**Hand-over after the customer visit: magnetic building-block robot**

The customer is a consumer toy brand that has its products made under contract. It wants an unpowered robot figure for children of three and over. The figure comes apart into blocks that hold together by magnets, and children swap blocks between figures. It sells from a shelf, standing in a window box.

What they need:

- 100,000 figures a year.
- At least six blocks, recognisable as a robot with head, body, arms and base.
- Any block must hold to any other, either way up. Nothing may repel.
- Head, body and arms turn all the way round by hand and stay where they are put, including an arm held level.
- Lifted by its head, the figure stays whole. A child parts any joint with 10 N or less, and an overloaded joint comes apart without damage.
- It stands on a surface sloping 8 degrees, with the arms in any position.
- Standing with arms down, it fits a box 145 mm high, 125 mm wide and 70 mm deep. Mass is 110 g at most.
- EN 71-1 applies. No magnet may get out after its tests, among them 110 N pressed on the crown, the 850 mm drops and the 1 J impact. No block may fit wholly inside the small-parts gauge (31.7 mm bore, 25 to 57 mm deep).
- It will be chewed and wiped with a damp cloth.
- The face and chest get printed artwork, so they must be free of marks.

The price aim is EUR 4.00 per figure at the maker's door, boxed. The brand would rather lose decoration than miss it.

The maker is a plastic toy moulder. Its tool shop builds plain open-and-shut moulds only; side actions would have to be bought outside. Assembly is bench work by people with an hour's training, so parts that can go in the wrong way round will go in the wrong way round.

# The design

## What the brief really asks

Two demands pull against each other. Any face must attract any other, which needs strong magnets near every face. Yet strong loose magnets are among the worst things a child can swallow, so every block must be shut for good.

The load cases are:

- 110 N down on the crown, through head, chest, waist and base to the floor
- the drops and the impact
- lifting by the head
- an arm held level
- an 8 degree slope

## Seven blocks in 130 mm

Head, one body, two arms and one base make five blocks, and the brief wants six. I split the body into chest and waist, and the base into two slotted blocks. Stacked, that is 31 (base) + 26 (waist) + 30 (chest) + 43 (head) = 130 mm.

I estimate 80 to 91 g. The sums below use the heavy end: head 15, chest 22, waist 13, arms 9 each, base 23, together 91 g.

The waist is the smallest drum. Its widest circle is 33.7 mm and shows its full diameter from some side however the block is tilted, so it cannot enter the 31.7 mm gauge. A drum as slim as the waist's own 28.5 mm foot bead would drop in.

## Magnets that cannot repel

| Choice | Options | Outcome |
|---|---|---|
| Magnets | Fixed, poles toward the faces | Half the pairings repel once blocks are flipped, and they can be loaded backwards |
| | Steel plate in some faces | Steel does not attract steel, so some pairings are dead |
| | Free 7 mm balls | Turn to attract, but hold only 58% of the magnet volume of a 7 x 8 mm roller |
| | **Free rollers, poles across the diameter** | Each rolls to the pole that attracts |
| Closing | Screws | Can be undone, and leave holes |
| | Glue | Slow at the bench, hard to inspect |
| | **Ultrasonic weld** | Permanent and closed all round |
| Base | One block 17 mm thick | Tips at about 6 degrees |
| | **Two blocks slotted crosswise** | Tips at about 11 degrees |

The rollers lie in 7.4 mm cells behind 1.6 mm of wall. I calculate a pull of 3.3 to 4.4 N at the figure's joints, still to be measured. Below the neck hang 76 g, or 0.75 N, so lifting straight up by the head has a wide margin. Held level by its head, the figure asks 30 N mm of the neck, which I calculate gives way at 48 or more.

Each shoulder peg takes a shorter roller, 7 x 6 mm. An 8 mm one would leave about 0.2 mm of plastic at the corners of its cell, where the round peg meets the drum.

In the base, each block has a bridge 15.5 mm high that must attract on two opposite faces. Between its walls 12.3 mm are left, and two 7.4 mm cells need 14.8 mm. One disc of 11.5 x 4.5 mm serves both faces instead. It also saves a magnet per block, and magnets are costly.

## Flat faces that do not rock

Spigots would centre the joints but would stop some faces from meeting, so all contact faces are plain flats. The magnets do the centring.

Moulded flats need draft, which leaves a slight crown along the seam. Two crowned faces turned a right angle to each other would touch only at their middles and rock. So each flat of head, chest and waist has a channel 12 mm wide and 0.15 mm deep through its middle, and bears on two cheeks outside it. The peg ends have the same with a 6 mm channel.

| Joint | Needs | Friction gives (coefficient 0.3) |
|---|---|---|
| Shoulder | 9 g at 10 mm = 0.9 N mm, arm level | 0.3 x 3.3 N x 3.9 mm = 3.9 N mm |
| Neck | nothing when upright | 0.3 x 4.3 N x 6.9 to 9.6 mm = 9 to 12 N mm |

There are no motors, bearings or cables. ABS slides on ABS.

All five joints turn endlessly. The arms pass the chest with about 1 mm to spare. With the hip turned, the claws' inner corners pass 33 mm from the figure's axis, and the wheel block reaches 29 mm.

## A base that stands on a slope

The wheel block runs front to back and the cross plate from side to side. Each is slotted to half its height, 18.5 mm wide for a 17 mm block. The slots stop the blocks turning and the two discs hold them together.

The wheel's round ends leave a flat foot of 27 mm, so 13.5 mm ahead of the centre. With both arms forward the weight moves 2 mm forward and sits about 58 mm up: arctan(11.5 / 58) = 11 degrees. A single 17 mm block has 7.8 mm of flat each side: arctan(5.8 / 58) = 6 degrees, too little.

## Shutting the magnets in

A wall of 1.6 mm carries a tongue on one half and a step in the other. On the tongue stands a ridge 0.5 mm high that melts in the weld and lets the halves sink 0.4 mm. It runs unbroken round each block and round each magnet's cell, so a magnet stays shut in if the outer seam opens anywhere but in front of its cell. It also keeps water off the magnets, which are nickel plated as well.

Pins of 2.2 mm pressed into hexagon sockets, 0.05 mm tight, back up the weld and line up the halves.

The head's wall is 1.9 mm at the seam and thins to 1.4 mm at front and back, because a load on the crown lies in the seam's plane and tries to open it.

## Twelve mouldings without a side action

| Pieces | Material | Process | What it asks of the shape |
|---|---|---|---|
| Head, chest, waist: front and back halves | ABS | injection moulding | parted through the vertical axis, so bevels, groove and pegs all release |
| Arms: two halves, used twice | ABS | injection moulding | 1 degree draft; same rim on both faces |
| Wheel block, cross plate: tub and lid | ABS | injection moulding | seam near one face, away from the disc |
| 7 rollers, 2 peg rollers, 2 discs | NdFeB N45, nickel plated | bought | poles across the diameter |

ABS is tough and both welds and prints readily. Polypropylene is cheaper, but it is harder to weld ultrasonically and needs treatment before printing.

The price aim decides two things here. No mould has a slide, and one arm turned over serves both sides, which saves a pair of moulds. Gates sit on the ears, block edges and claw tips, clear of artwork and of the faces that meet in the standing figure. The chest's gate is at the rim of its top, outside the head's seat, and must be trimmed flush for a chest stacked upside down.

## At the bench, and after

1. Lay the socket half in a non-magnetic nest.
2. Drop in the magnets. They are still unmagnetised, so they do not jump and have no wrong way round. A 6 mm roller also drops into an 8 mm cell, so the chest's nest needs a length gauge.
3. Press on the pin half. Its pins find their sockets before the cells reach the rollers.
4. Weld.
5. Magnetise the shut block in a coil: a weak pulse rolls each magnet into line, and a full one saturates it.
6. Print, then stack: plate, wheel block, waist, chest, head, arms.

There is no service. A welded block is never opened.

## Check against the brief

| Target | Verdict |
|---|---|
| At least six blocks | Met: seven |
| 100,000 figures a year | 700,000 blocks to weld; mould cavities and bench time to be worked out |
| Any face attracts any other | Free magnets turn to attract, though head and arms hold by one face only, and a head set crown down does not hold, a miss that calls for a flat and a roller at the crown before the head's moulds are cut, unless the buyer accepts it; a single base block with its slot up misses too, as head, chest and waist cannot enter the slot: it needs magnets beside the slot, or the buyer's word that the base counts as a pair; the weakest pairing, peg on peg, is estimated at 2.9 N; to be tested |
| Full turns; arm stays level | Turns met; level arm 0.9 against 3.9 N mm, friction to be tested |
| Lifted by the head | 0.75 N against about 4 N, and 30 against 48 N mm held level, to be tested |
| Parting force 10 N or less | Joints calculated at up to 4.4 N, base at 3.5 N or more; to be tested |
| Overloaded joint undamaged | Flat joints have no pin to break; the base's slots, levered sideways, to be tested |
| 8 degree slope | About 11 degrees, less about 1 degree of rocking on the drafted tubs; to be tested |
| 145 x 125 x 70 mm | Met: 130 x 111 x 58 mm |
| 110 g | 80 to 91 g estimated, to be weighed |
| Small-parts gauge | Met: waist 33.7 mm wide; arm 61.5 mm long against 57 mm, and too broad to lie slantwise; base blocks 31 x 17 mm end on, over 34 mm corner to corner |
| 110 N on the crown | Waist at its groove: 110 / (3.14 x 24.4 x 1.6) = 0.9 MPa on average; bending at the head's weld is higher; to be tested |
| Drops and 1 J impact | Head's weld expected to yield locally in a drop; to be tested, as are EN 71-1's torque and tension pulls |
| Chewing and wiping | Magnets welded in; to be tested |
| Artwork free of marks | Gates lie elsewhere; the 2.2 mm posts are thicker than the walls they stand on, so any behind the artwork must move; sink marks over the posts and ribs to be tested |
| EUR 4.00 | Not costed; quotes for magnets, moulds and bench work are needed before release, and decoration gives way first; served by slide-free moulds, the shared arm and the single disc per base block |

The weak spots stay open. In a drop I expect the inner edge of the head's weld to yield locally, and samples must show that the seam holds. If it opens, the head's wall must be thickened along the seam before release. The model still lacks this thickening, magnets beside the base's slots, and the flat and roller at the crown. That roller would lie where the head's top pin stands, so the pins have to be laid out anew with it. The slots are loose, so the base relies on its magnets. Free magnets may click when the toy is shaken, which the buyer has yet to judge on samples.

design.py (build123d, millimetres) builds the pieces and their assembly, and ends with product, the parts list, where each made piece names the folder of its shop programs. Its other words: bodies: what moves as one, the first standing still; joins: how the copies of a body hold; joints: a tree, each at 0 in the pose drawn; holds_by: the pair that keeps a setting, or hand, or load; order: each copy with the way it comes from, and how far; show: about six seconds of the product at work; yearly: how many are made in a year; spec: the ratings, loads, sizes and flows of such a product; tools: tool points with their payload.

FILE: design.py
"""Magnetic building-block robot: seven hollow ABS blocks that cling and turn on enclosed magnets."""

from math import cos, pi, radians, sin, sqrt, tan

from build123d import *


# Mouldings
WALL = 1.6  # wherever a seam runs, except round the head's ball, and over the magnets too
FIELD_WALL = 1.2  # in the flat blocks' sunken faces
RIB = 1.0
DRAFT = 1
FINE_DRAFT = 0.6  # on ribs, in bores and on the faces where blocks meet
ROOT_R = 0.5  # inside corners
POST_ROOT_R = 0.25
LEAD_IN = 0.3  # on every pin, socket and magnet cell
REACH = 25  # deeper than any half

# Contact faces of head, chest and waist: a shallow channel crosses each, so that it bears on two cheeks however it is turned
LAND = 2.5  # a contact face is square for this far each side of the seam
RELIEF_DEPTH = 0.15
SEAT_RELIEF, PEG_RELIEF = 12, 6  # the channel's width

# Seams: a tongue in a step. Its 60 degree ridge, the energy director of the ultrasonic weld, runs unbroken round
# the block and round each magnet's cell. The melt fills the film under the tongue and the play beside it:
# 1.1 mm of the wall is fused (1.4 round the head, 0.8 beside a cell's lead-in), and the tongue's side as well.
# Each block is drawn pressed shut, on that ridge alone; welding melts it and closes the seam by WELD_SINK
LIP = 0.5  # outside the step
STEP_DEPTH = 0.7
SEAM_PLAY = 0.1  # a side
RIDGE, RIDGE_FLANK = 0.5, 0.3  # height, and run of each flank
WELD_FILM = 0.1
WELD_SINK = RIDGE - WELD_FILM
TONGUE_WIDTH = WALL - LIP - SEAM_PLAY
TONGUE_HEIGHT = STEP_DEPTH - WELD_FILM

# Round pins, pressed into hexagon sockets, back the weld up; they enter before a cell meets its magnet
PIN_D = 2.2
PIN_GRIP = 0.05  # over the socket's flats, which it crushes
PIN_LENGTH = 6.3
SOCKET_AF = PIN_D - PIN_GRIP
SOCKET_BOSS_D = 4.2

# Magnets, NdFeB N45: each has its poles across its diameter and rolls in its cell to the pole that attracts,
# so any face clings to any other. By calculation the figure's joints pull with 3.3 to 4.4 N
ROLLER_D, ROLLER_LENGTH = 7, 8
PEG_ROLLER_LENGTH = 6
DISC_D, DISC_LENGTH = 11.5, 4.5  # one fills the bridge of a base block and serves both its faces
MAGNET_EDGE = 0.3
MAGNET_PLAY = 0.4
MAGNET_DENSITY = 0.0075  # g/mm3
ROLLER_BORE = ROLLER_D + MAGNET_PLAY
ROLLER_DEPTH = RELIEF_DEPTH + WALL + ROLLER_BORE / 2  # from a contact face to the roller's axis

# Flat blocks: arms, wheel block and cross plate
BLOCK_T = 17
RIM_WIDTH = 1.4
RIM_HEIGHT = 0.6
RIM_R, RIM_INNER_R = 0.7, 0.4

# Base: wheel block and cross plate, slotted half way into each other; each is a tub, with a flat lid as its pin half
BASE_H = 31
WHEEL_LENGTH = 58
PLATE_WIDTH = 45
PLATE_CUT = 7
BASE_CORNER_R = 1.35
SLOT_WIDTH = 18.5
SLOT_R = 1.6
LID_EDGE = RIM_HEIGHT + FIELD_WALL - TONGUE_HEIGHT  # from the block's face to its seam
DISC_CELL = BASE_H / 2 - 2 * WALL  # square, between the bridge's walls and two ribs
CROSS_SPAN = 8  # of the ribs that keep the disc in the block's middle
WHEEL_POST = (18.5, 15.5)
PLATE_POST = (16, 19)

# Waist: a tapered drum with a step, a groove and a foot bead
WAIST_H = 26
WAIST_TOP_D, WAIST_TOP_R = 34, 1.3
WAIST_STEP_D, WAIST_STEP_Z, WAIST_STEP_R = 30.5, 8.5, 2
WAIST_GROOVE_D, WAIST_GROOVE_R = 26, 0.8
BEAD_D, BEAD_Z, BEAD_R = 28.5, 3.2, 4
WAIST_POST = (9.5, 14)

# Chest: a tapered drum, bevelled above and below, with a peg for each arm
CHEST_H = 30
CHEST_D, CHEST_CREASE_Z = 45.5, 22
CHEST_LOW_D, CHEST_LOW_Z = 43, 2.5
CHEST_TOP_D = 30
CHEST_FOOT_D = 30
CHEST_EDGE_R = 1.35
PEG_D = 9.5
PEG_Z = 9.5
PEG_END = 23.5
CHEST_POST = (15.5, 19.5)

# Head: a ball with a flat seat and a nub for each ear
HEAD_D = 47
HEAD_H = 43
HEAD_CENTRE = HEAD_H - HEAD_D / 2
EAR_D, EAR_HEIGHT, EAR_R = 4.7, 1.2, 0.5
HEAD_RIM, HEAD_POLE = 1.9, 1.4  # its wall at the seam and farthest from it
HEAD_POST_R, HEAD_POST_PITCH = 17, 120

# Arm: half widths and distances from the shoulder's point along its middle line
ARM_LENGTH = 63.5
ARM_BULGE = (10.2, 18.5)
ARM_CUFF = (12.6, 38.7)
ARM_WRIST = (9.4, 41.3)
ARM_CLAW = (12, 52.3)
ARM_CORNER_R = 2
ARM_NOTCH_R = 1.5
ARM_SPLAY = 19.5
ARM_POINT = (3.7, 17.5)  # out and up from the middle of the shoulder pad
ARM_PAD = 0.3  # the pad stands this far off the wall
ARM_POSTS = [(6, 31), (-6, 31), (0, 52)]

LEFT_SWING, RIGHT_SWING = 38, 35
HEAD_TURN = 24

BASE_SEAM_Z = BLOCK_T / 2 - LID_EDGE  # from a base block's middle
HIP_Z = BASE_H
CHEST_Z = HIP_Z + WAIST_H
NECK_Z = CHEST_Z + CHEST_H
SHOULDER_Z = CHEST_Z + PEG_Z
ARM_FRAME = Pos(*ARM_POINT) * Rot(0, 0, ARM_SPLAY)

# Magnets of each block, in its middle plane
HEAD_ROLLERS = [(0, ROLLER_DEPTH)]
CHEST_ROLLERS = [(0, ROLLER_DEPTH), (0, CHEST_H - ROLLER_DEPTH)]
PEG_ROLLERS = [(side * (PEG_END - ROLLER_DEPTH), PEG_Z) for side in (1, -1)]
WAIST_ROLLERS = [(0, ROLLER_DEPTH), (0, WAIST_H - ROLLER_DEPTH)]
ARM_ROLLER = (ARM_PAD + WALL + ROLLER_BORE / 2, 0)
PLATE_DISC = (0, BASE_H / 4)
WHEEL_DISC = (0, BASE_H * 3 / 4)


# Every half lies with its seam on z = 0 and its hollow side down; y is the block's height.


def pair(place):
    x, y = place
    return [(x, y), (-x, y)]


def grown(outline, by):
    with BuildSketch() as larger:
        add(outline)
        if by:
            offset(amount=by, kind=Kind.ARC)
    return larger.sketch


def inset(outline, by):
    return grown(outline, -by)


def band(outline, start, end):
    """The strip that runs round an outline between two distances from it."""
    with BuildSketch() as strip:
        add(grown(outline, end))
        add(grown(outline, start), mode=Mode.SUBTRACT)
    return strip.sketch


def circles(places, d):
    with BuildSketch() as sketch:
        with Locations(*places):
            Circle(d / 2)
    return sketch.sketch


def rectangles(places, width, height, z=0):
    with BuildSketch(Plane.XY.offset(z)) as sketch:
        with Locations(*places):
            Rectangle(width, height)
    return sketch.sketch


def columns(sketch, height):
    """A post or rib on each face of the sketch; it widens toward the shell by the draft."""
    solids = []
    for face in sketch.faces():
        with BuildPart() as column:
            extrude(face, amount=height)
            draft([wall for wall in column.faces() if abs(wall.normal_at().Z) < 0.5], Plane(face), -FINE_DRAFT)
        solids.append(column.part)
    return solids


def alcoves(rollers, ways):
    """The plan of a cell for each roller: round behind it, and open along its way to the wall that closes it."""
    with BuildSketch() as plan:
        for place, way in zip(rollers, ways):
            SlotCenterPoint(Vector(place) + Vector(way) * ROLLER_BORE / 2, place, ROLLER_BORE)
    return plan.sketch


def roller_stops(rollers, length, sideways=False):
    """Half a roller's length lies in each half, and ends on a rib that runs from the wall to the back of its cell."""
    size = (ROLLER_BORE + RIB, RIB) if sideways else (RIB, ROLLER_BORE + RIB)
    return columns(rectangles(rollers, *size, z=(length + MAGNET_PLAY) / 2), REACH)


def hollowed(skin, room, cells, stops, posts, pinned):
    """The shell of a half with its cell walls and its posts or socket bosses, all ending at the seam."""
    with BuildPart() as hollow:
        add(room)
        add(columns(circles(posts, PIN_D if pinned else SOCKET_BOSS_D), REACH), mode=Mode.SUBTRACT)
        add(columns(band(cells, 0, RIB), REACH), mode=Mode.SUBTRACT)
        add(stops, mode=Mode.SUBTRACT)
        floors = hollow.faces().group_by(Axis.Z)[-1].filter_by(Plane.XY)
        if floors:
            fillet([edge for floor in floors for root in floor.inner_wires() for edge in root.edges()], POST_ROOT_R)

    with BuildPart() as shell:
        add(skin)
        add(hollow.part, mode=Mode.SUBTRACT)
        if not pinned:
            add(sockets(room, posts), mode=Mode.SUBTRACT)
    return shell.part


def sockets(room, posts):
    """Hexagon bores that end on the shell's inner face."""
    with BuildPart() as bores:
        with BuildSketch():
            with Locations(*posts):
                RegularPolygon(SOCKET_AF / 2, 6, major_radius=False)
        extrude(amount=REACH, taper=FINE_DRAFT)
        add(room, mode=Mode.INTERSECT)
    return bores.part


def seam_face(part, z):
    """The face in which the wall and the cells end."""
    return part.faces().filter_by(Plane.XY).filter_by_position(Axis.Z, z - 0.01, z + 0.01).sort_by(SortBy.AREA)[-1]


def mouths(face, cells):
    """The edges of the cells' openings in that face."""
    openings = [wire for wire in face.inner_wires() if any(cell.is_inside(Face(wire).center().project_to_plane(Plane.XY)) for cell in cells.faces())]
    return [edge for wire in openings for edge in wire.edges()]


def with_pins(shell, inside, cells, posts):
    """Adds the tongue with its weld ridge, and a pin on each post; inside is the wall's inner edge."""
    with BuildPart() as tongue:
        with BuildSketch() as plan:
            add(seam_face(shell, 0))
            add(grown(inside, TONGUE_WIDTH), mode=Mode.INTERSECT)
        extrude(plan.sketch, amount=TONGUE_HEIGHT, dir=(0, 0, -1))
        if edges := mouths(seam_face(tongue.part, -TONGUE_HEIGHT), cells):
            chamfer(edges, LEAD_IN)
    with BuildPart() as ridge:
        with BuildSketch():
            add(band(inside, LEAD_IN, TONGUE_WIDTH))
            add(band(cells, LEAD_IN, RIB))
            add(grown(inside, TONGUE_WIDTH), mode=Mode.INTERSECT)
        extrude(amount=-(TONGUE_HEIGHT + RIDGE))
        tip = ridge.faces().sort_by(Axis.Z)[0]
        chamfer(tip.edges(), RIDGE_FLANK, RIDGE, reference=tip)
    with BuildPart() as half:
        add(shell)
        add(tongue.part)
        add(ridge.part)
        extrude(circles(posts, PIN_D), amount=-PIN_LENGTH, taper=FINE_DRAFT)
        chamfer(half.edges().group_by(Axis.Z)[0], LEAD_IN)
    return half.part


def with_sockets(shell, inside, cells, posts):
    """Cuts the step that takes the tongue, and a lead-in into each cell and socket."""
    with BuildPart() as half:
        add(shell)
        extrude(grown(inside, WALL - LIP), amount=STEP_DEPTH, dir=(0, 0, 1), mode=Mode.SUBTRACT)
        edges = mouths(seam_face(half.part, STEP_DEPTH), cells)
        chamfer([edge for edge in edges if not edge.is_closed], LEAD_IN)
        round_cells = [(edge.arc_center, edge.radius) for edge in edges if edge.is_closed]
        for centre, r in round_cells + [((x, y, STEP_DEPTH), PIN_D / 2) for x, y in posts]:
            with Locations(centre):
                Cone(r + LEAD_IN, r - LEAD_IN, 2 * LEAD_IN, align=(Align.CENTER, Align.CENTER, Align.MIN), mode=Mode.SUBTRACT)
    return half.part


def seamed(shell, inside, cells, posts, pinned):
    return (with_pins if pinned else with_sockets)(shell, inside, cells, posts)


def drafted(part, faces, land=LAND):
    """Leans flat faces, each given by a point in the seam and its outward way, by their draft beyond the land."""
    lean = radians(FINE_DRAFT)
    with BuildPart() as trimmed:
        add(part)
        for (x, y), (out_x, out_y) in faces:
            split(bisect_by=Plane((x, y, land), z_dir=(out_x * cos(lean), out_y * cos(lean), sin(lean))), keep=Keep.BOTTOM)
    return trimmed.part


def half_turn(outline):
    """Half a body of revolution about y."""
    with BuildSketch() as section:
        add(outline)
        split(bisect_by=Plane.YZ, keep=Keep.BOTTOM)
    with BuildPart() as part:
        revolve(section.sketch, axis=Axis.Y, revolution_arc=180)
    return part.part


def seated(body, seats):
    """Makes contact faces of a half's flat ends, each given by its height and its outward way."""
    with BuildPart() as part:
        add(body)
        add(columns(rectangles([(0, y) for y, _ in seats], SEAT_RELIEF, 2 * RELIEF_DEPTH), REACH), mode=Mode.SUBTRACT)
    return drafted(part.part, [((0, y), (0, way)) for y, way in seats])


def drum_room(outline, height):
    """The wall's inner edge and the room of a half drum with a contact face at each end."""
    with BuildSketch() as sunk:
        add(outline)
        add(rectangles([(0, 0), (0, height)], 2 * REACH, 2 * RELIEF_DEPTH), mode=Mode.SUBTRACT)
    inside = grown(inset(sunk.sketch, WALL + ROOT_R), ROOT_R)
    skin = RELIEF_DEPTH + WALL
    return inside, drafted(half_turn(inside), [((0, skin), (0, -1)), ((0, height - skin), (0, 1))], land=0)


def slab(outline, depth, taper):
    """One side of a flat block: drafted side wall, rounded rim and sunken field."""
    with BuildPart() as part:
        extrude(outline, amount=depth, dir=(0, 0, 1), taper=taper)
        fillet(part.edges().group_by(Axis.Z)[-1], RIM_R)
        field = inset(outline, RIM_WIDTH + depth * tan(radians(taper)))
        extrude(Pos(0, 0, depth) * field, amount=RIM_HEIGHT, dir=(0, 0, -1), mode=Mode.SUBTRACT)
        fillet(part.faces().sort_by(Axis.Z)[-1].inner_wires()[0].edges(), RIM_INNER_R)
    return part.part


def slab_room(inside, depth, taper):
    with BuildPart() as part:
        extrude(inside, amount=depth - RIM_HEIGHT - FIELD_WALL, dir=(0, 0, 1), taper=taper)
        fillet(part.edges().group_by(Axis.Z)[-1], ROOT_R)
    return part.part


def head_plan(radius, seat):
    with BuildSketch() as plan:
        with Locations((0, HEAD_CENTRE)):
            Circle(radius)
        split(bisect_by=Plane.XZ.offset(-seat), keep=Keep.BOTTOM)
    return plan.sketch


def head_half(pinned):
    with BuildPart() as ball:
        add(half_turn(head_plan(HEAD_D / 2, 0)))
        with BuildSketch() as ears:
            with Locations((0, HEAD_CENTRE)):
                Rectangle(HEAD_D + 2 * EAR_HEIGHT, EAR_D / 2, align=(Align.CENTER, Align.MIN))
            fillet(ears.vertices().group_by(Axis.Y)[-1], EAR_R)
        revolve(axis=Axis((0, HEAD_CENTRE, 0), (1, 0, 0)), revolution_arc=180)
    skin = seated(ball.part, [(0, -1)])

    # The room's centre lies off the seam, which leaves the wall thickest where it is welded
    floor = RELIEF_DEPTH + WALL
    plan = head_plan(HEAD_D / 2 - HEAD_RIM, floor)
    with BuildPart() as dome:
        extrude(plan, amount=HEAD_RIM - HEAD_POLE, dir=(0, 0, 1))
        add(Pos(0, 0, HEAD_RIM - HEAD_POLE) * half_turn(plan))
    room = drafted(dome.part, [((0, floor), (0, -1))], land=0)

    posts = [(HEAD_POST_R * sin(radians(a)), HEAD_CENTRE + HEAD_POST_R * cos(radians(a))) for a in (-HEAD_POST_PITCH, 0, HEAD_POST_PITCH)]
    cells = alcoves(HEAD_ROLLERS, [(0, -1)])
    shell = hollowed(skin, room, cells, roller_stops(HEAD_ROLLERS, ROLLER_LENGTH), posts, pinned)
    return seamed(shell, head_plan(HEAD_D / 2 - WALL, floor), cells, posts, pinned)


def chest_half(pinned):
    side = [(CHEST_FOOT_D / 2, 0), (CHEST_LOW_D / 2, CHEST_LOW_Z), (CHEST_D / 2, CHEST_CREASE_Z), (CHEST_TOP_D / 2, CHEST_H)]
    with BuildSketch() as outline:
        Polygon(*side, *[(-x, y) for x, y in reversed(side)], align=None)
        fillet(outline.vertices().filter_by_position(Axis.Y, CHEST_LOW_Z, CHEST_CREASE_Z), CHEST_EDGE_R)

    with BuildPart() as drum:
        add(half_turn(outline.sketch))
        with BuildSketch() as pegs:
            with Locations((0, PEG_Z)):
                Rectangle(2 * PEG_END, PEG_D / 2, align=(Align.CENTER, Align.MIN))
            chamfer(pegs.vertices().group_by(Axis.Y)[-1], LEAD_IN)
        revolve(axis=Axis((0, PEG_Z, 0), (1, 0, 0)), revolution_arc=180)
        ends = [(way * PEG_END, PEG_Z) for way in (1, -1)]
        add(columns(rectangles(ends, 2 * RELIEF_DEPTH, PEG_RELIEF), PEG_D), mode=Mode.SUBTRACT)
    skin = drafted(seated(drum.part, [(0, -1), (CHEST_H, 1)]), [((PEG_END, 0), (1, 0)), ((-PEG_END, 0), (-1, 0))])

    # A short roller lies in a round cell that reaches into each peg; wall and weld pass round in front of it
    drum_inside, drum_hollow = drum_room(outline.sketch, CHEST_H)
    with BuildPart() as room:
        add(drum_hollow)
        extrude(circles(PEG_ROLLERS, ROLLER_BORE + RIB), amount=(PEG_ROLLER_LENGTH + MAGNET_PLAY) / 2)
    with BuildSketch() as inside:
        add(drum_inside)
        add(circles(PEG_ROLLERS, ROLLER_BORE))
    with BuildSketch() as cells:
        add(alcoves(CHEST_ROLLERS, [(0, -1), (0, 1)]))
        add(circles(PEG_ROLLERS, ROLLER_BORE))
    stops = roller_stops(CHEST_ROLLERS, ROLLER_LENGTH) + roller_stops(PEG_ROLLERS, PEG_ROLLER_LENGTH, sideways=True)

    posts = pair(CHEST_POST)
    shell = hollowed(skin, room.part, cells.sketch, stops, posts, pinned)
    return seamed(shell, inside.sketch, cells.sketch, posts, pinned)


def waist_half(pinned):
    bead_x = BEAD_D / 2 - BEAD_R
    foot = (bead_x + sqrt(BEAD_R**2 - BEAD_Z**2), 0)
    groove = (WAIST_GROOVE_D / 2, BEAD_Z + sqrt(BEAD_R**2 - (WAIST_GROOVE_D / 2 - bead_x) ** 2))
    step = (WAIST_STEP_D / 2, WAIST_STEP_Z)
    top = (WAIST_TOP_D / 2, WAIST_H)
    with BuildSketch() as outline:
        with BuildLine():
            ThreePointArc(foot, (BEAD_D / 2, BEAD_Z), groove)
            Polyline(groove, step, top, (0, WAIST_H), (0, 0), foot)
        make_face()
        for corner, radius in ((groove, WAIST_GROOVE_R), (step, WAIST_STEP_R), (top, WAIST_TOP_R)):
            fillet(outline.vertices().sort_by_distance(corner)[0], radius)
        mirror(about=Plane.YZ)
    skin = seated(half_turn(outline.sketch), [(0, -1), (WAIST_H, 1)])
    inside, room = drum_room(outline.sketch, WAIST_H)

    posts = pair(WAIST_POST)
    cells = alcoves(WAIST_ROLLERS, [(0, -1), (0, 1)])
    shell = hollowed(skin, room, cells, roller_stops(WAIST_ROLLERS, ROLLER_LENGTH), posts, pinned)
    return seamed(shell, inside, cells, posts, pinned)


def arm_half(pinned):
    bulge, cuff, wrist, claw = [(half, -along) for half, along in (ARM_BULGE, ARM_CUFF, ARM_WRIST, ARM_CLAW)]
    with BuildSketch() as upright:
        with BuildLine():
            Polyline((0, -ARM_LENGTH), claw, wrist, cuff)
            ThreePointArc(cuff, bulge, (0, 0))
            mirror(about=Plane.YZ)
        make_face()
        fillet([v for v in upright.vertices() if abs(v.Y - wrist[1]) > 0.1], ARM_CORNER_R)
        fillet([v for v in upright.vertices() if abs(v.Y - wrist[1]) < 0.01], ARM_NOTCH_R)
    outline = ARM_FRAME * upright.sketch

    with BuildPart() as block:
        add(slab(outline, BLOCK_T / 2, DRAFT))
        # Flat pad on the curved inner wall, on which the chest's peg bears
        with BuildSketch():
            Rectangle(ROLLER_DEPTH, PEG_D / 2, align=Align.MIN)
        revolve(axis=Axis.X, revolution_arc=180)
    skin = drafted(block.part, [((0, 0), (-1, 0))])

    posts = [tuple((ARM_FRAME * Pos(across, -along)).position)[:2] for across, along in ARM_POSTS]
    inside, cells = inset(outline, WALL), alcoves([ARM_ROLLER], [(-1, 0)])
    stops = roller_stops([ARM_ROLLER], ROLLER_LENGTH, sideways=True)
    shell = hollowed(skin, slab_room(inside, BLOCK_T / 2, DRAFT), cells, stops, posts, pinned)
    return seamed(shell, inside, cells, posts, pinned)


def cross(place, tip_z, root_z):
    """Two crossed ribs, on whose tips a disc lies."""
    with BuildSketch(Plane.XY.offset(tip_z)) as plan:
        with Locations(place):
            Rectangle(CROSS_SPAN, RIB)
            Rectangle(RIB, CROSS_SPAN)
    return columns(plan.sketch, root_z - tip_z)


def base_half(blank, mouth_y, disc, posts, pinned):
    """Lid or tub of a base block: its blank with a slot from mouth_y to half height, and the disc's cell in the bridge."""
    with BuildSketch() as outline:
        add(blank)
        with Locations((0, mouth_y)):
            RectangleRounded(SLOT_WIDTH, BASE_H, SLOT_R, mode=Mode.SUBTRACT)
        fillet([v for v in outline.vertices() if abs(v.Y - mouth_y) < 0.01 and abs(v.X) < SLOT_WIDTH / 2 + 0.01], BASE_CORNER_R)
    inside = inset(outline.sketch, WALL)

    # The disc lies deep in the tub, between two ribs across the bridge, and no seam passes over it
    cells = rectangles([disc], DISC_CELL, BASE_H / 2)
    half_room = (DISC_LENGTH + MAGNET_PLAY) / 2
    if pinned:
        with BuildPart() as lid:
            add(with_pins(slab(outline.sketch, LID_EDGE, DRAFT), inside, cells, posts))
            add(cross(disc, half_room - BASE_SEAM_Z, 0))
        return lid.part
    depth = BLOCK_T - LID_EDGE
    stop = cross(disc, BASE_SEAM_Z + half_room, depth)
    tub = hollowed(slab(outline.sketch, depth, FINE_DRAFT), slab_room(inside, depth, FINE_DRAFT), cells, stop, posts, pinned)
    return with_sockets(tub, inside, cells, posts)


def wheel_half(pinned):
    with BuildSketch() as blank:
        with Locations((0, BASE_H / 2)):
            SlotOverall(WHEEL_LENGTH, BASE_H)
    return base_half(blank.sketch, 0, WHEEL_DISC, pair(WHEEL_POST), pinned)


def plate_half(pinned):
    side = [(PLATE_WIDTH / 2 - PLATE_CUT, 0), (PLATE_WIDTH / 2, PLATE_CUT), (PLATE_WIDTH / 2, BASE_H)]
    with BuildSketch() as blank:
        Polygon(*side, *[(-x, y) for x, y in reversed(side)], align=None)
        fillet(blank.vertices(), BASE_CORNER_R)
    return base_half(blank.sketch, BASE_H, PLATE_DISC, pair(PLATE_POST), pinned)


def make_head_front():
    return head_half(pinned=True)


def make_head_back():
    return head_half(pinned=False)


def make_chest_front():
    return chest_half(pinned=True)


def make_chest_back():
    return chest_half(pinned=False)


def make_waist_front():
    return waist_half(pinned=True)


def make_waist_back():
    return waist_half(pinned=False)


def make_arm_pin_half():
    return arm_half(pinned=True)


def make_arm_socket_half():
    with BuildPart() as half:
        mirror(arm_half(pinned=False), about=Plane.YZ)
    return half.part


def make_wheel_pin_half():
    return wheel_half(pinned=True)


def make_wheel_socket_half():
    return wheel_half(pinned=False)


def make_plate_pin_half():
    return plate_half(pinned=True)


def make_plate_socket_half():
    return plate_half(pinned=False)


def magnet(d, length):
    with BuildPart() as part:
        Cylinder(d / 2, length)
        chamfer(part.edges().filter_by(GeomType.CIRCLE), MAGNET_EDGE)
    return part.part


def make_roller_magnet():
    return magnet(ROLLER_D, ROLLER_LENGTH)


def make_peg_roller_magnet():
    return magnet(ROLLER_D, PEG_ROLLER_LENGTH)


def make_disc_magnet():
    return magnet(DISC_D, DISC_LENGTH)


# Places of the blocks; a block's pin half lies on its +z side, and its socket half is turned over against it
UPRIGHT = Rot(90, 0, 0)
OVER = Rot(0, 180, 0)
PIN_SIDE = Pos(0, 0, WELD_SINK / 2)
SOCKET_SIDE = OVER * PIN_SIDE
BASE_SEAM = Pos(0, 0, BASE_SEAM_Z)
PLATE_AT = UPRIGHT
WHEEL_AT = Rot(0, 0, 90) * UPRIGHT
WAIST_AT = Pos(0, 0, HIP_Z) * UPRIGHT
CHEST_AT = Pos(0, 0, CHEST_Z) * UPRIGHT
HEAD_AT = Pos(0, 0, NECK_Z) * Rot(0, 0, HEAD_TURN) * UPRIGHT
LEFT_ARM_AT = Pos(PEG_END, 0, SHOULDER_Z) * Rot(-LEFT_SWING, 0, 0) * UPRIGHT
RIGHT_ARM_AT = Pos(-PEG_END, 0, SHOULDER_Z) * Rot(-RIGHT_SWING, 0, 0) * UPRIGHT * OVER  # the same block, turned over

if __name__ == "__main__":
    roller, peg_roller, disc = make_roller_magnet(), make_peg_roller_magnet(), make_disc_magnet()
    arm_pin_half, arm_socket_half = make_arm_pin_half(), make_arm_socket_half()
    assembly = Compound(children=[
        PLATE_AT * BASE_SEAM * PIN_SIDE * make_plate_pin_half(),  # Plate pin half-1
        PLATE_AT * BASE_SEAM * SOCKET_SIDE * make_plate_socket_half(),  # Plate socket half-1
        WHEEL_AT * BASE_SEAM * PIN_SIDE * make_wheel_pin_half(),  # Wheel pin half-1
        WHEEL_AT * BASE_SEAM * SOCKET_SIDE * make_wheel_socket_half(),  # Wheel socket half-1
        WAIST_AT * PIN_SIDE * make_waist_front(),  # Waist front-1
        WAIST_AT * SOCKET_SIDE * make_waist_back(),  # Waist back-1
        CHEST_AT * PIN_SIDE * make_chest_front(),  # Chest front-1
        CHEST_AT * SOCKET_SIDE * make_chest_back(),  # Chest back-1
        HEAD_AT * PIN_SIDE * make_head_front(),  # Head front-1
        HEAD_AT * SOCKET_SIDE * make_head_back(),  # Head back-1
        LEFT_ARM_AT * PIN_SIDE * arm_pin_half,  # Arm pin half-1
        LEFT_ARM_AT * SOCKET_SIDE * arm_socket_half,  # Arm socket half-1
        RIGHT_ARM_AT * PIN_SIDE * arm_pin_half,  # Arm pin half-2
        RIGHT_ARM_AT * SOCKET_SIDE * arm_socket_half,  # Arm socket half-2
        PLATE_AT * Pos(*PLATE_DISC) * disc,  # Disc magnet-1
        WHEEL_AT * Pos(*WHEEL_DISC) * disc,  # Disc magnet-2
        *[CHEST_AT * Pos(*at) * peg_roller for at in PEG_ROLLERS],  # Peg roller magnet
        *[WAIST_AT * Pos(*at) * roller for at in WAIST_ROLLERS],  # Roller magnet
        *[CHEST_AT * Pos(*at) * roller for at in CHEST_ROLLERS],  # Roller magnet
        *[HEAD_AT * Pos(*at) * roller for at in HEAD_ROLLERS],  # Roller magnet
        *[arm * Pos(*ARM_ROLLER) * roller for arm in (LEFT_ARM_AT, RIGHT_ARM_AT)],  # Roller magnet
    ])

MINT, TEAL, BLACK = "#8cf5cc plastic", "#03414f plastic", "#1b1e22 plastic"
FINISHES = {
    "Head front": MINT, "Head back": MINT,
    "Chest front": TEAL, "Chest back": TEAL,
    "Waist front": MINT, "Waist back": MINT,
    "Arm pin half": TEAL, "Arm socket half": TEAL,
    "Wheel pin half": BLACK, "Wheel socket half": BLACK,
    "Plate pin half": BLACK, "Plate socket half": BLACK,
}

# Each block: its place, socket half, magnets and pin half
BLOCKS = {
    "plate": (PLATE_AT, "Plate socket half-1", ["Disc magnet-1"], "Plate pin half-1"),
    "wheel": (WHEEL_AT, "Wheel socket half-1", ["Disc magnet-2"], "Wheel pin half-1"),
    "waist": (WAIST_AT, "Waist back-1", ["Roller magnet-1", "Roller magnet-2"], "Waist front-1"),
    "chest": (CHEST_AT, "Chest back-1", ["Peg roller magnet-1", "Peg roller magnet-2", "Roller magnet-3", "Roller magnet-4"], "Chest front-1"),
    "head": (HEAD_AT, "Head back-1", ["Roller magnet-5"], "Head front-1"),
    "left arm": (LEFT_ARM_AT, "Arm socket half-1", ["Roller magnet-6"], "Arm pin half-1"),
    "right arm": (RIGHT_ARM_AT, "Arm socket half-2", ["Roller magnet-7"], "Arm pin half-2"),
}
UP = [0, 0, 1]


def copies(block):
    _, socket_half, magnets, pin_half = BLOCKS[block]
    return [socket_half, *magnets, pin_half]


def closing(block):
    """The socket half lies in a nest and takes the magnets, still unmagnetised; the pin half is pressed on and welded.

    The shut block then goes into a magnetising coil: a weak pulse rolls each magnet's grain into line, a full one saturates it.
    """
    place, socket_half, magnets, pin_half = BLOCKS[block]
    way = {"from": list(Plane(place).z_dir), "travel": REACH}
    return {"group": block, "steps": [{"put": [socket_half]}, {"put": magnets, **way}, {"put": [pin_half], **way}]}


def bought_magnet(d, length):
    return {
        "bought": f"diametral magnet {d}x{length}, NdFeB N45, nickel plated, magnetised across its diameter after its block is welded",
        "material": "NdFeB", "finish": "nickel", "grams": round(MAGNET_DENSITY * pi / 4 * d**2 * length, 1),
    }


product = {
    "name": "Magnetic building-block robot",
    "yearly": 100000,
    "pieces": {
        **{name: {"folder": name.lower().replace(" ", "_"), "material": "ABS", "finish": finish} for name, finish in FINISHES.items()},
        "Roller magnet": bought_magnet(ROLLER_D, ROLLER_LENGTH),
        "Peg roller magnet": bought_magnet(ROLLER_D, PEG_ROLLER_LENGTH),
        "Disc magnet": bought_magnet(DISC_D, DISC_LENGTH),
    },
    # A magnet isn't fixed in its block: it rolls in its cell, with MAGNET_PLAY
    "bodies": {
        "base": copies("plate") + copies("wheel"),
        **{block: copies(block) for block in ("waist", "chest", "head", "left arm", "right arm")},
    },
    "joins": [
        # The pins are pressed in, and the welds are ultrasonic
        *[[pin_half, socket_half, join] for _, socket_half, _, pin_half in BLOCKS.values() for join in ("press", "weld")],
        # These two pull through the slots' floors without touching, and a hand parts the wheel block from the plate
        ["Disc magnet-2", "Disc magnet-1", "magnet"],
    ],
    # No joint has a pin: a pair of magnets centres two flat faces, which a hand turns endlessly or pulls apart
    # Held level by its base or its head, the figure asks 26 N mm of the hip and 30 of the neck, which give way at 37 and 48 or more.
    # The neck holds by friction on its cheeks, 0.3 x 4.3 N x 6.9 to 9.6 mm = 9 to 12 N mm, however it is turned.
    # A shoulder holds by the friction of peg on pad, 0.3 x 3.3 N x 3.9 mm = 3.9 N mm, and a level arm asks 1 N mm;
    # holds_by names the magnets that press the two together
    "joints": [
        {"name": "hip", "type": "hinge", "on": "base", "moves": "waist", "at": [0, 0, HIP_Z], "axis": UP},
        {"name": "torso", "type": "hinge", "on": "waist", "moves": "chest", "at": [0, 0, CHEST_Z], "axis": UP},
        {"name": "neck", "type": "hinge", "on": "chest", "moves": "head", "at": [0, 0, NECK_Z], "axis": UP},
        {"name": "left shoulder", "type": "hinge", "on": "chest", "moves": "left arm", "at": [PEG_END, 0, SHOULDER_Z], "axis": [-1, 0, 0], "holds_by": ["Peg roller magnet-1", "Roller magnet-6"]},
        {"name": "right shoulder", "type": "hinge", "on": "chest", "moves": "right arm", "at": [-PEG_END, 0, SHOULDER_Z], "axis": [-1, 0, 0], "holds_by": ["Peg roller magnet-2", "Roller magnet-7"]},
    ],
    # The toy is unpowered: it has no drives, cables or boards, and its solid claws carry nothing
    "tools": [
        {"on": f"Arm pin half-{n}", "at": list((arm * ARM_FRAME * Pos(0, -ARM_LENGTH)).position), "payload_kg": 0}
        for n, arm in ((1, LEFT_ARM_AT), (2, RIGHT_ARM_AT))
    ],
    "order": [
        *[closing(block) for block in BLOCKS],
        {"put": ["@plate"]},
        *[{"put": ["@" + block], "from": UP, "travel": BASE_H} for block in ("wheel", "waist", "chest", "head")],
        {"put": ["@left arm"], "from": [1, 0, 0], "travel": REACH},
        {"put": ["@right arm"], "from": [-1, 0, 0], "travel": REACH},
    ],
    "show": [
        {"move": {"neck": -60, "left shoulder": 125, "right shoulder": -RIGHT_SWING}, "seconds": 1.2},
        {"move": {"torso": 50, "neck": 30, "left shoulder": -LEFT_SWING, "right shoulder": 125}, "seconds": 1.2},
        {"move": {"hip": 180, "torso": 0, "left shoulder": 90 - LEFT_SWING, "right shoulder": 90 - RIGHT_SWING}, "seconds": 1.4},
        {"move": {"hip": 360, "neck": -HEAD_TURN, "left shoulder": 180, "right shoulder": 180}, "seconds": 1.2},
        {"move": {"neck": 0, "left shoulder": 0, "right shoulder": 0}, "seconds": 1},
    ],
    "spec": {
        "size": [None, None, NECK_Z + HEAD_H],
        "grams": 80,
        "loads": [{"on": "Head front-1", "newtons": 110, "way": [0, 0, -1], "at": [0, 0, NECK_Z + HEAD_H]}],  # EN 71-1 compression test
    },
}
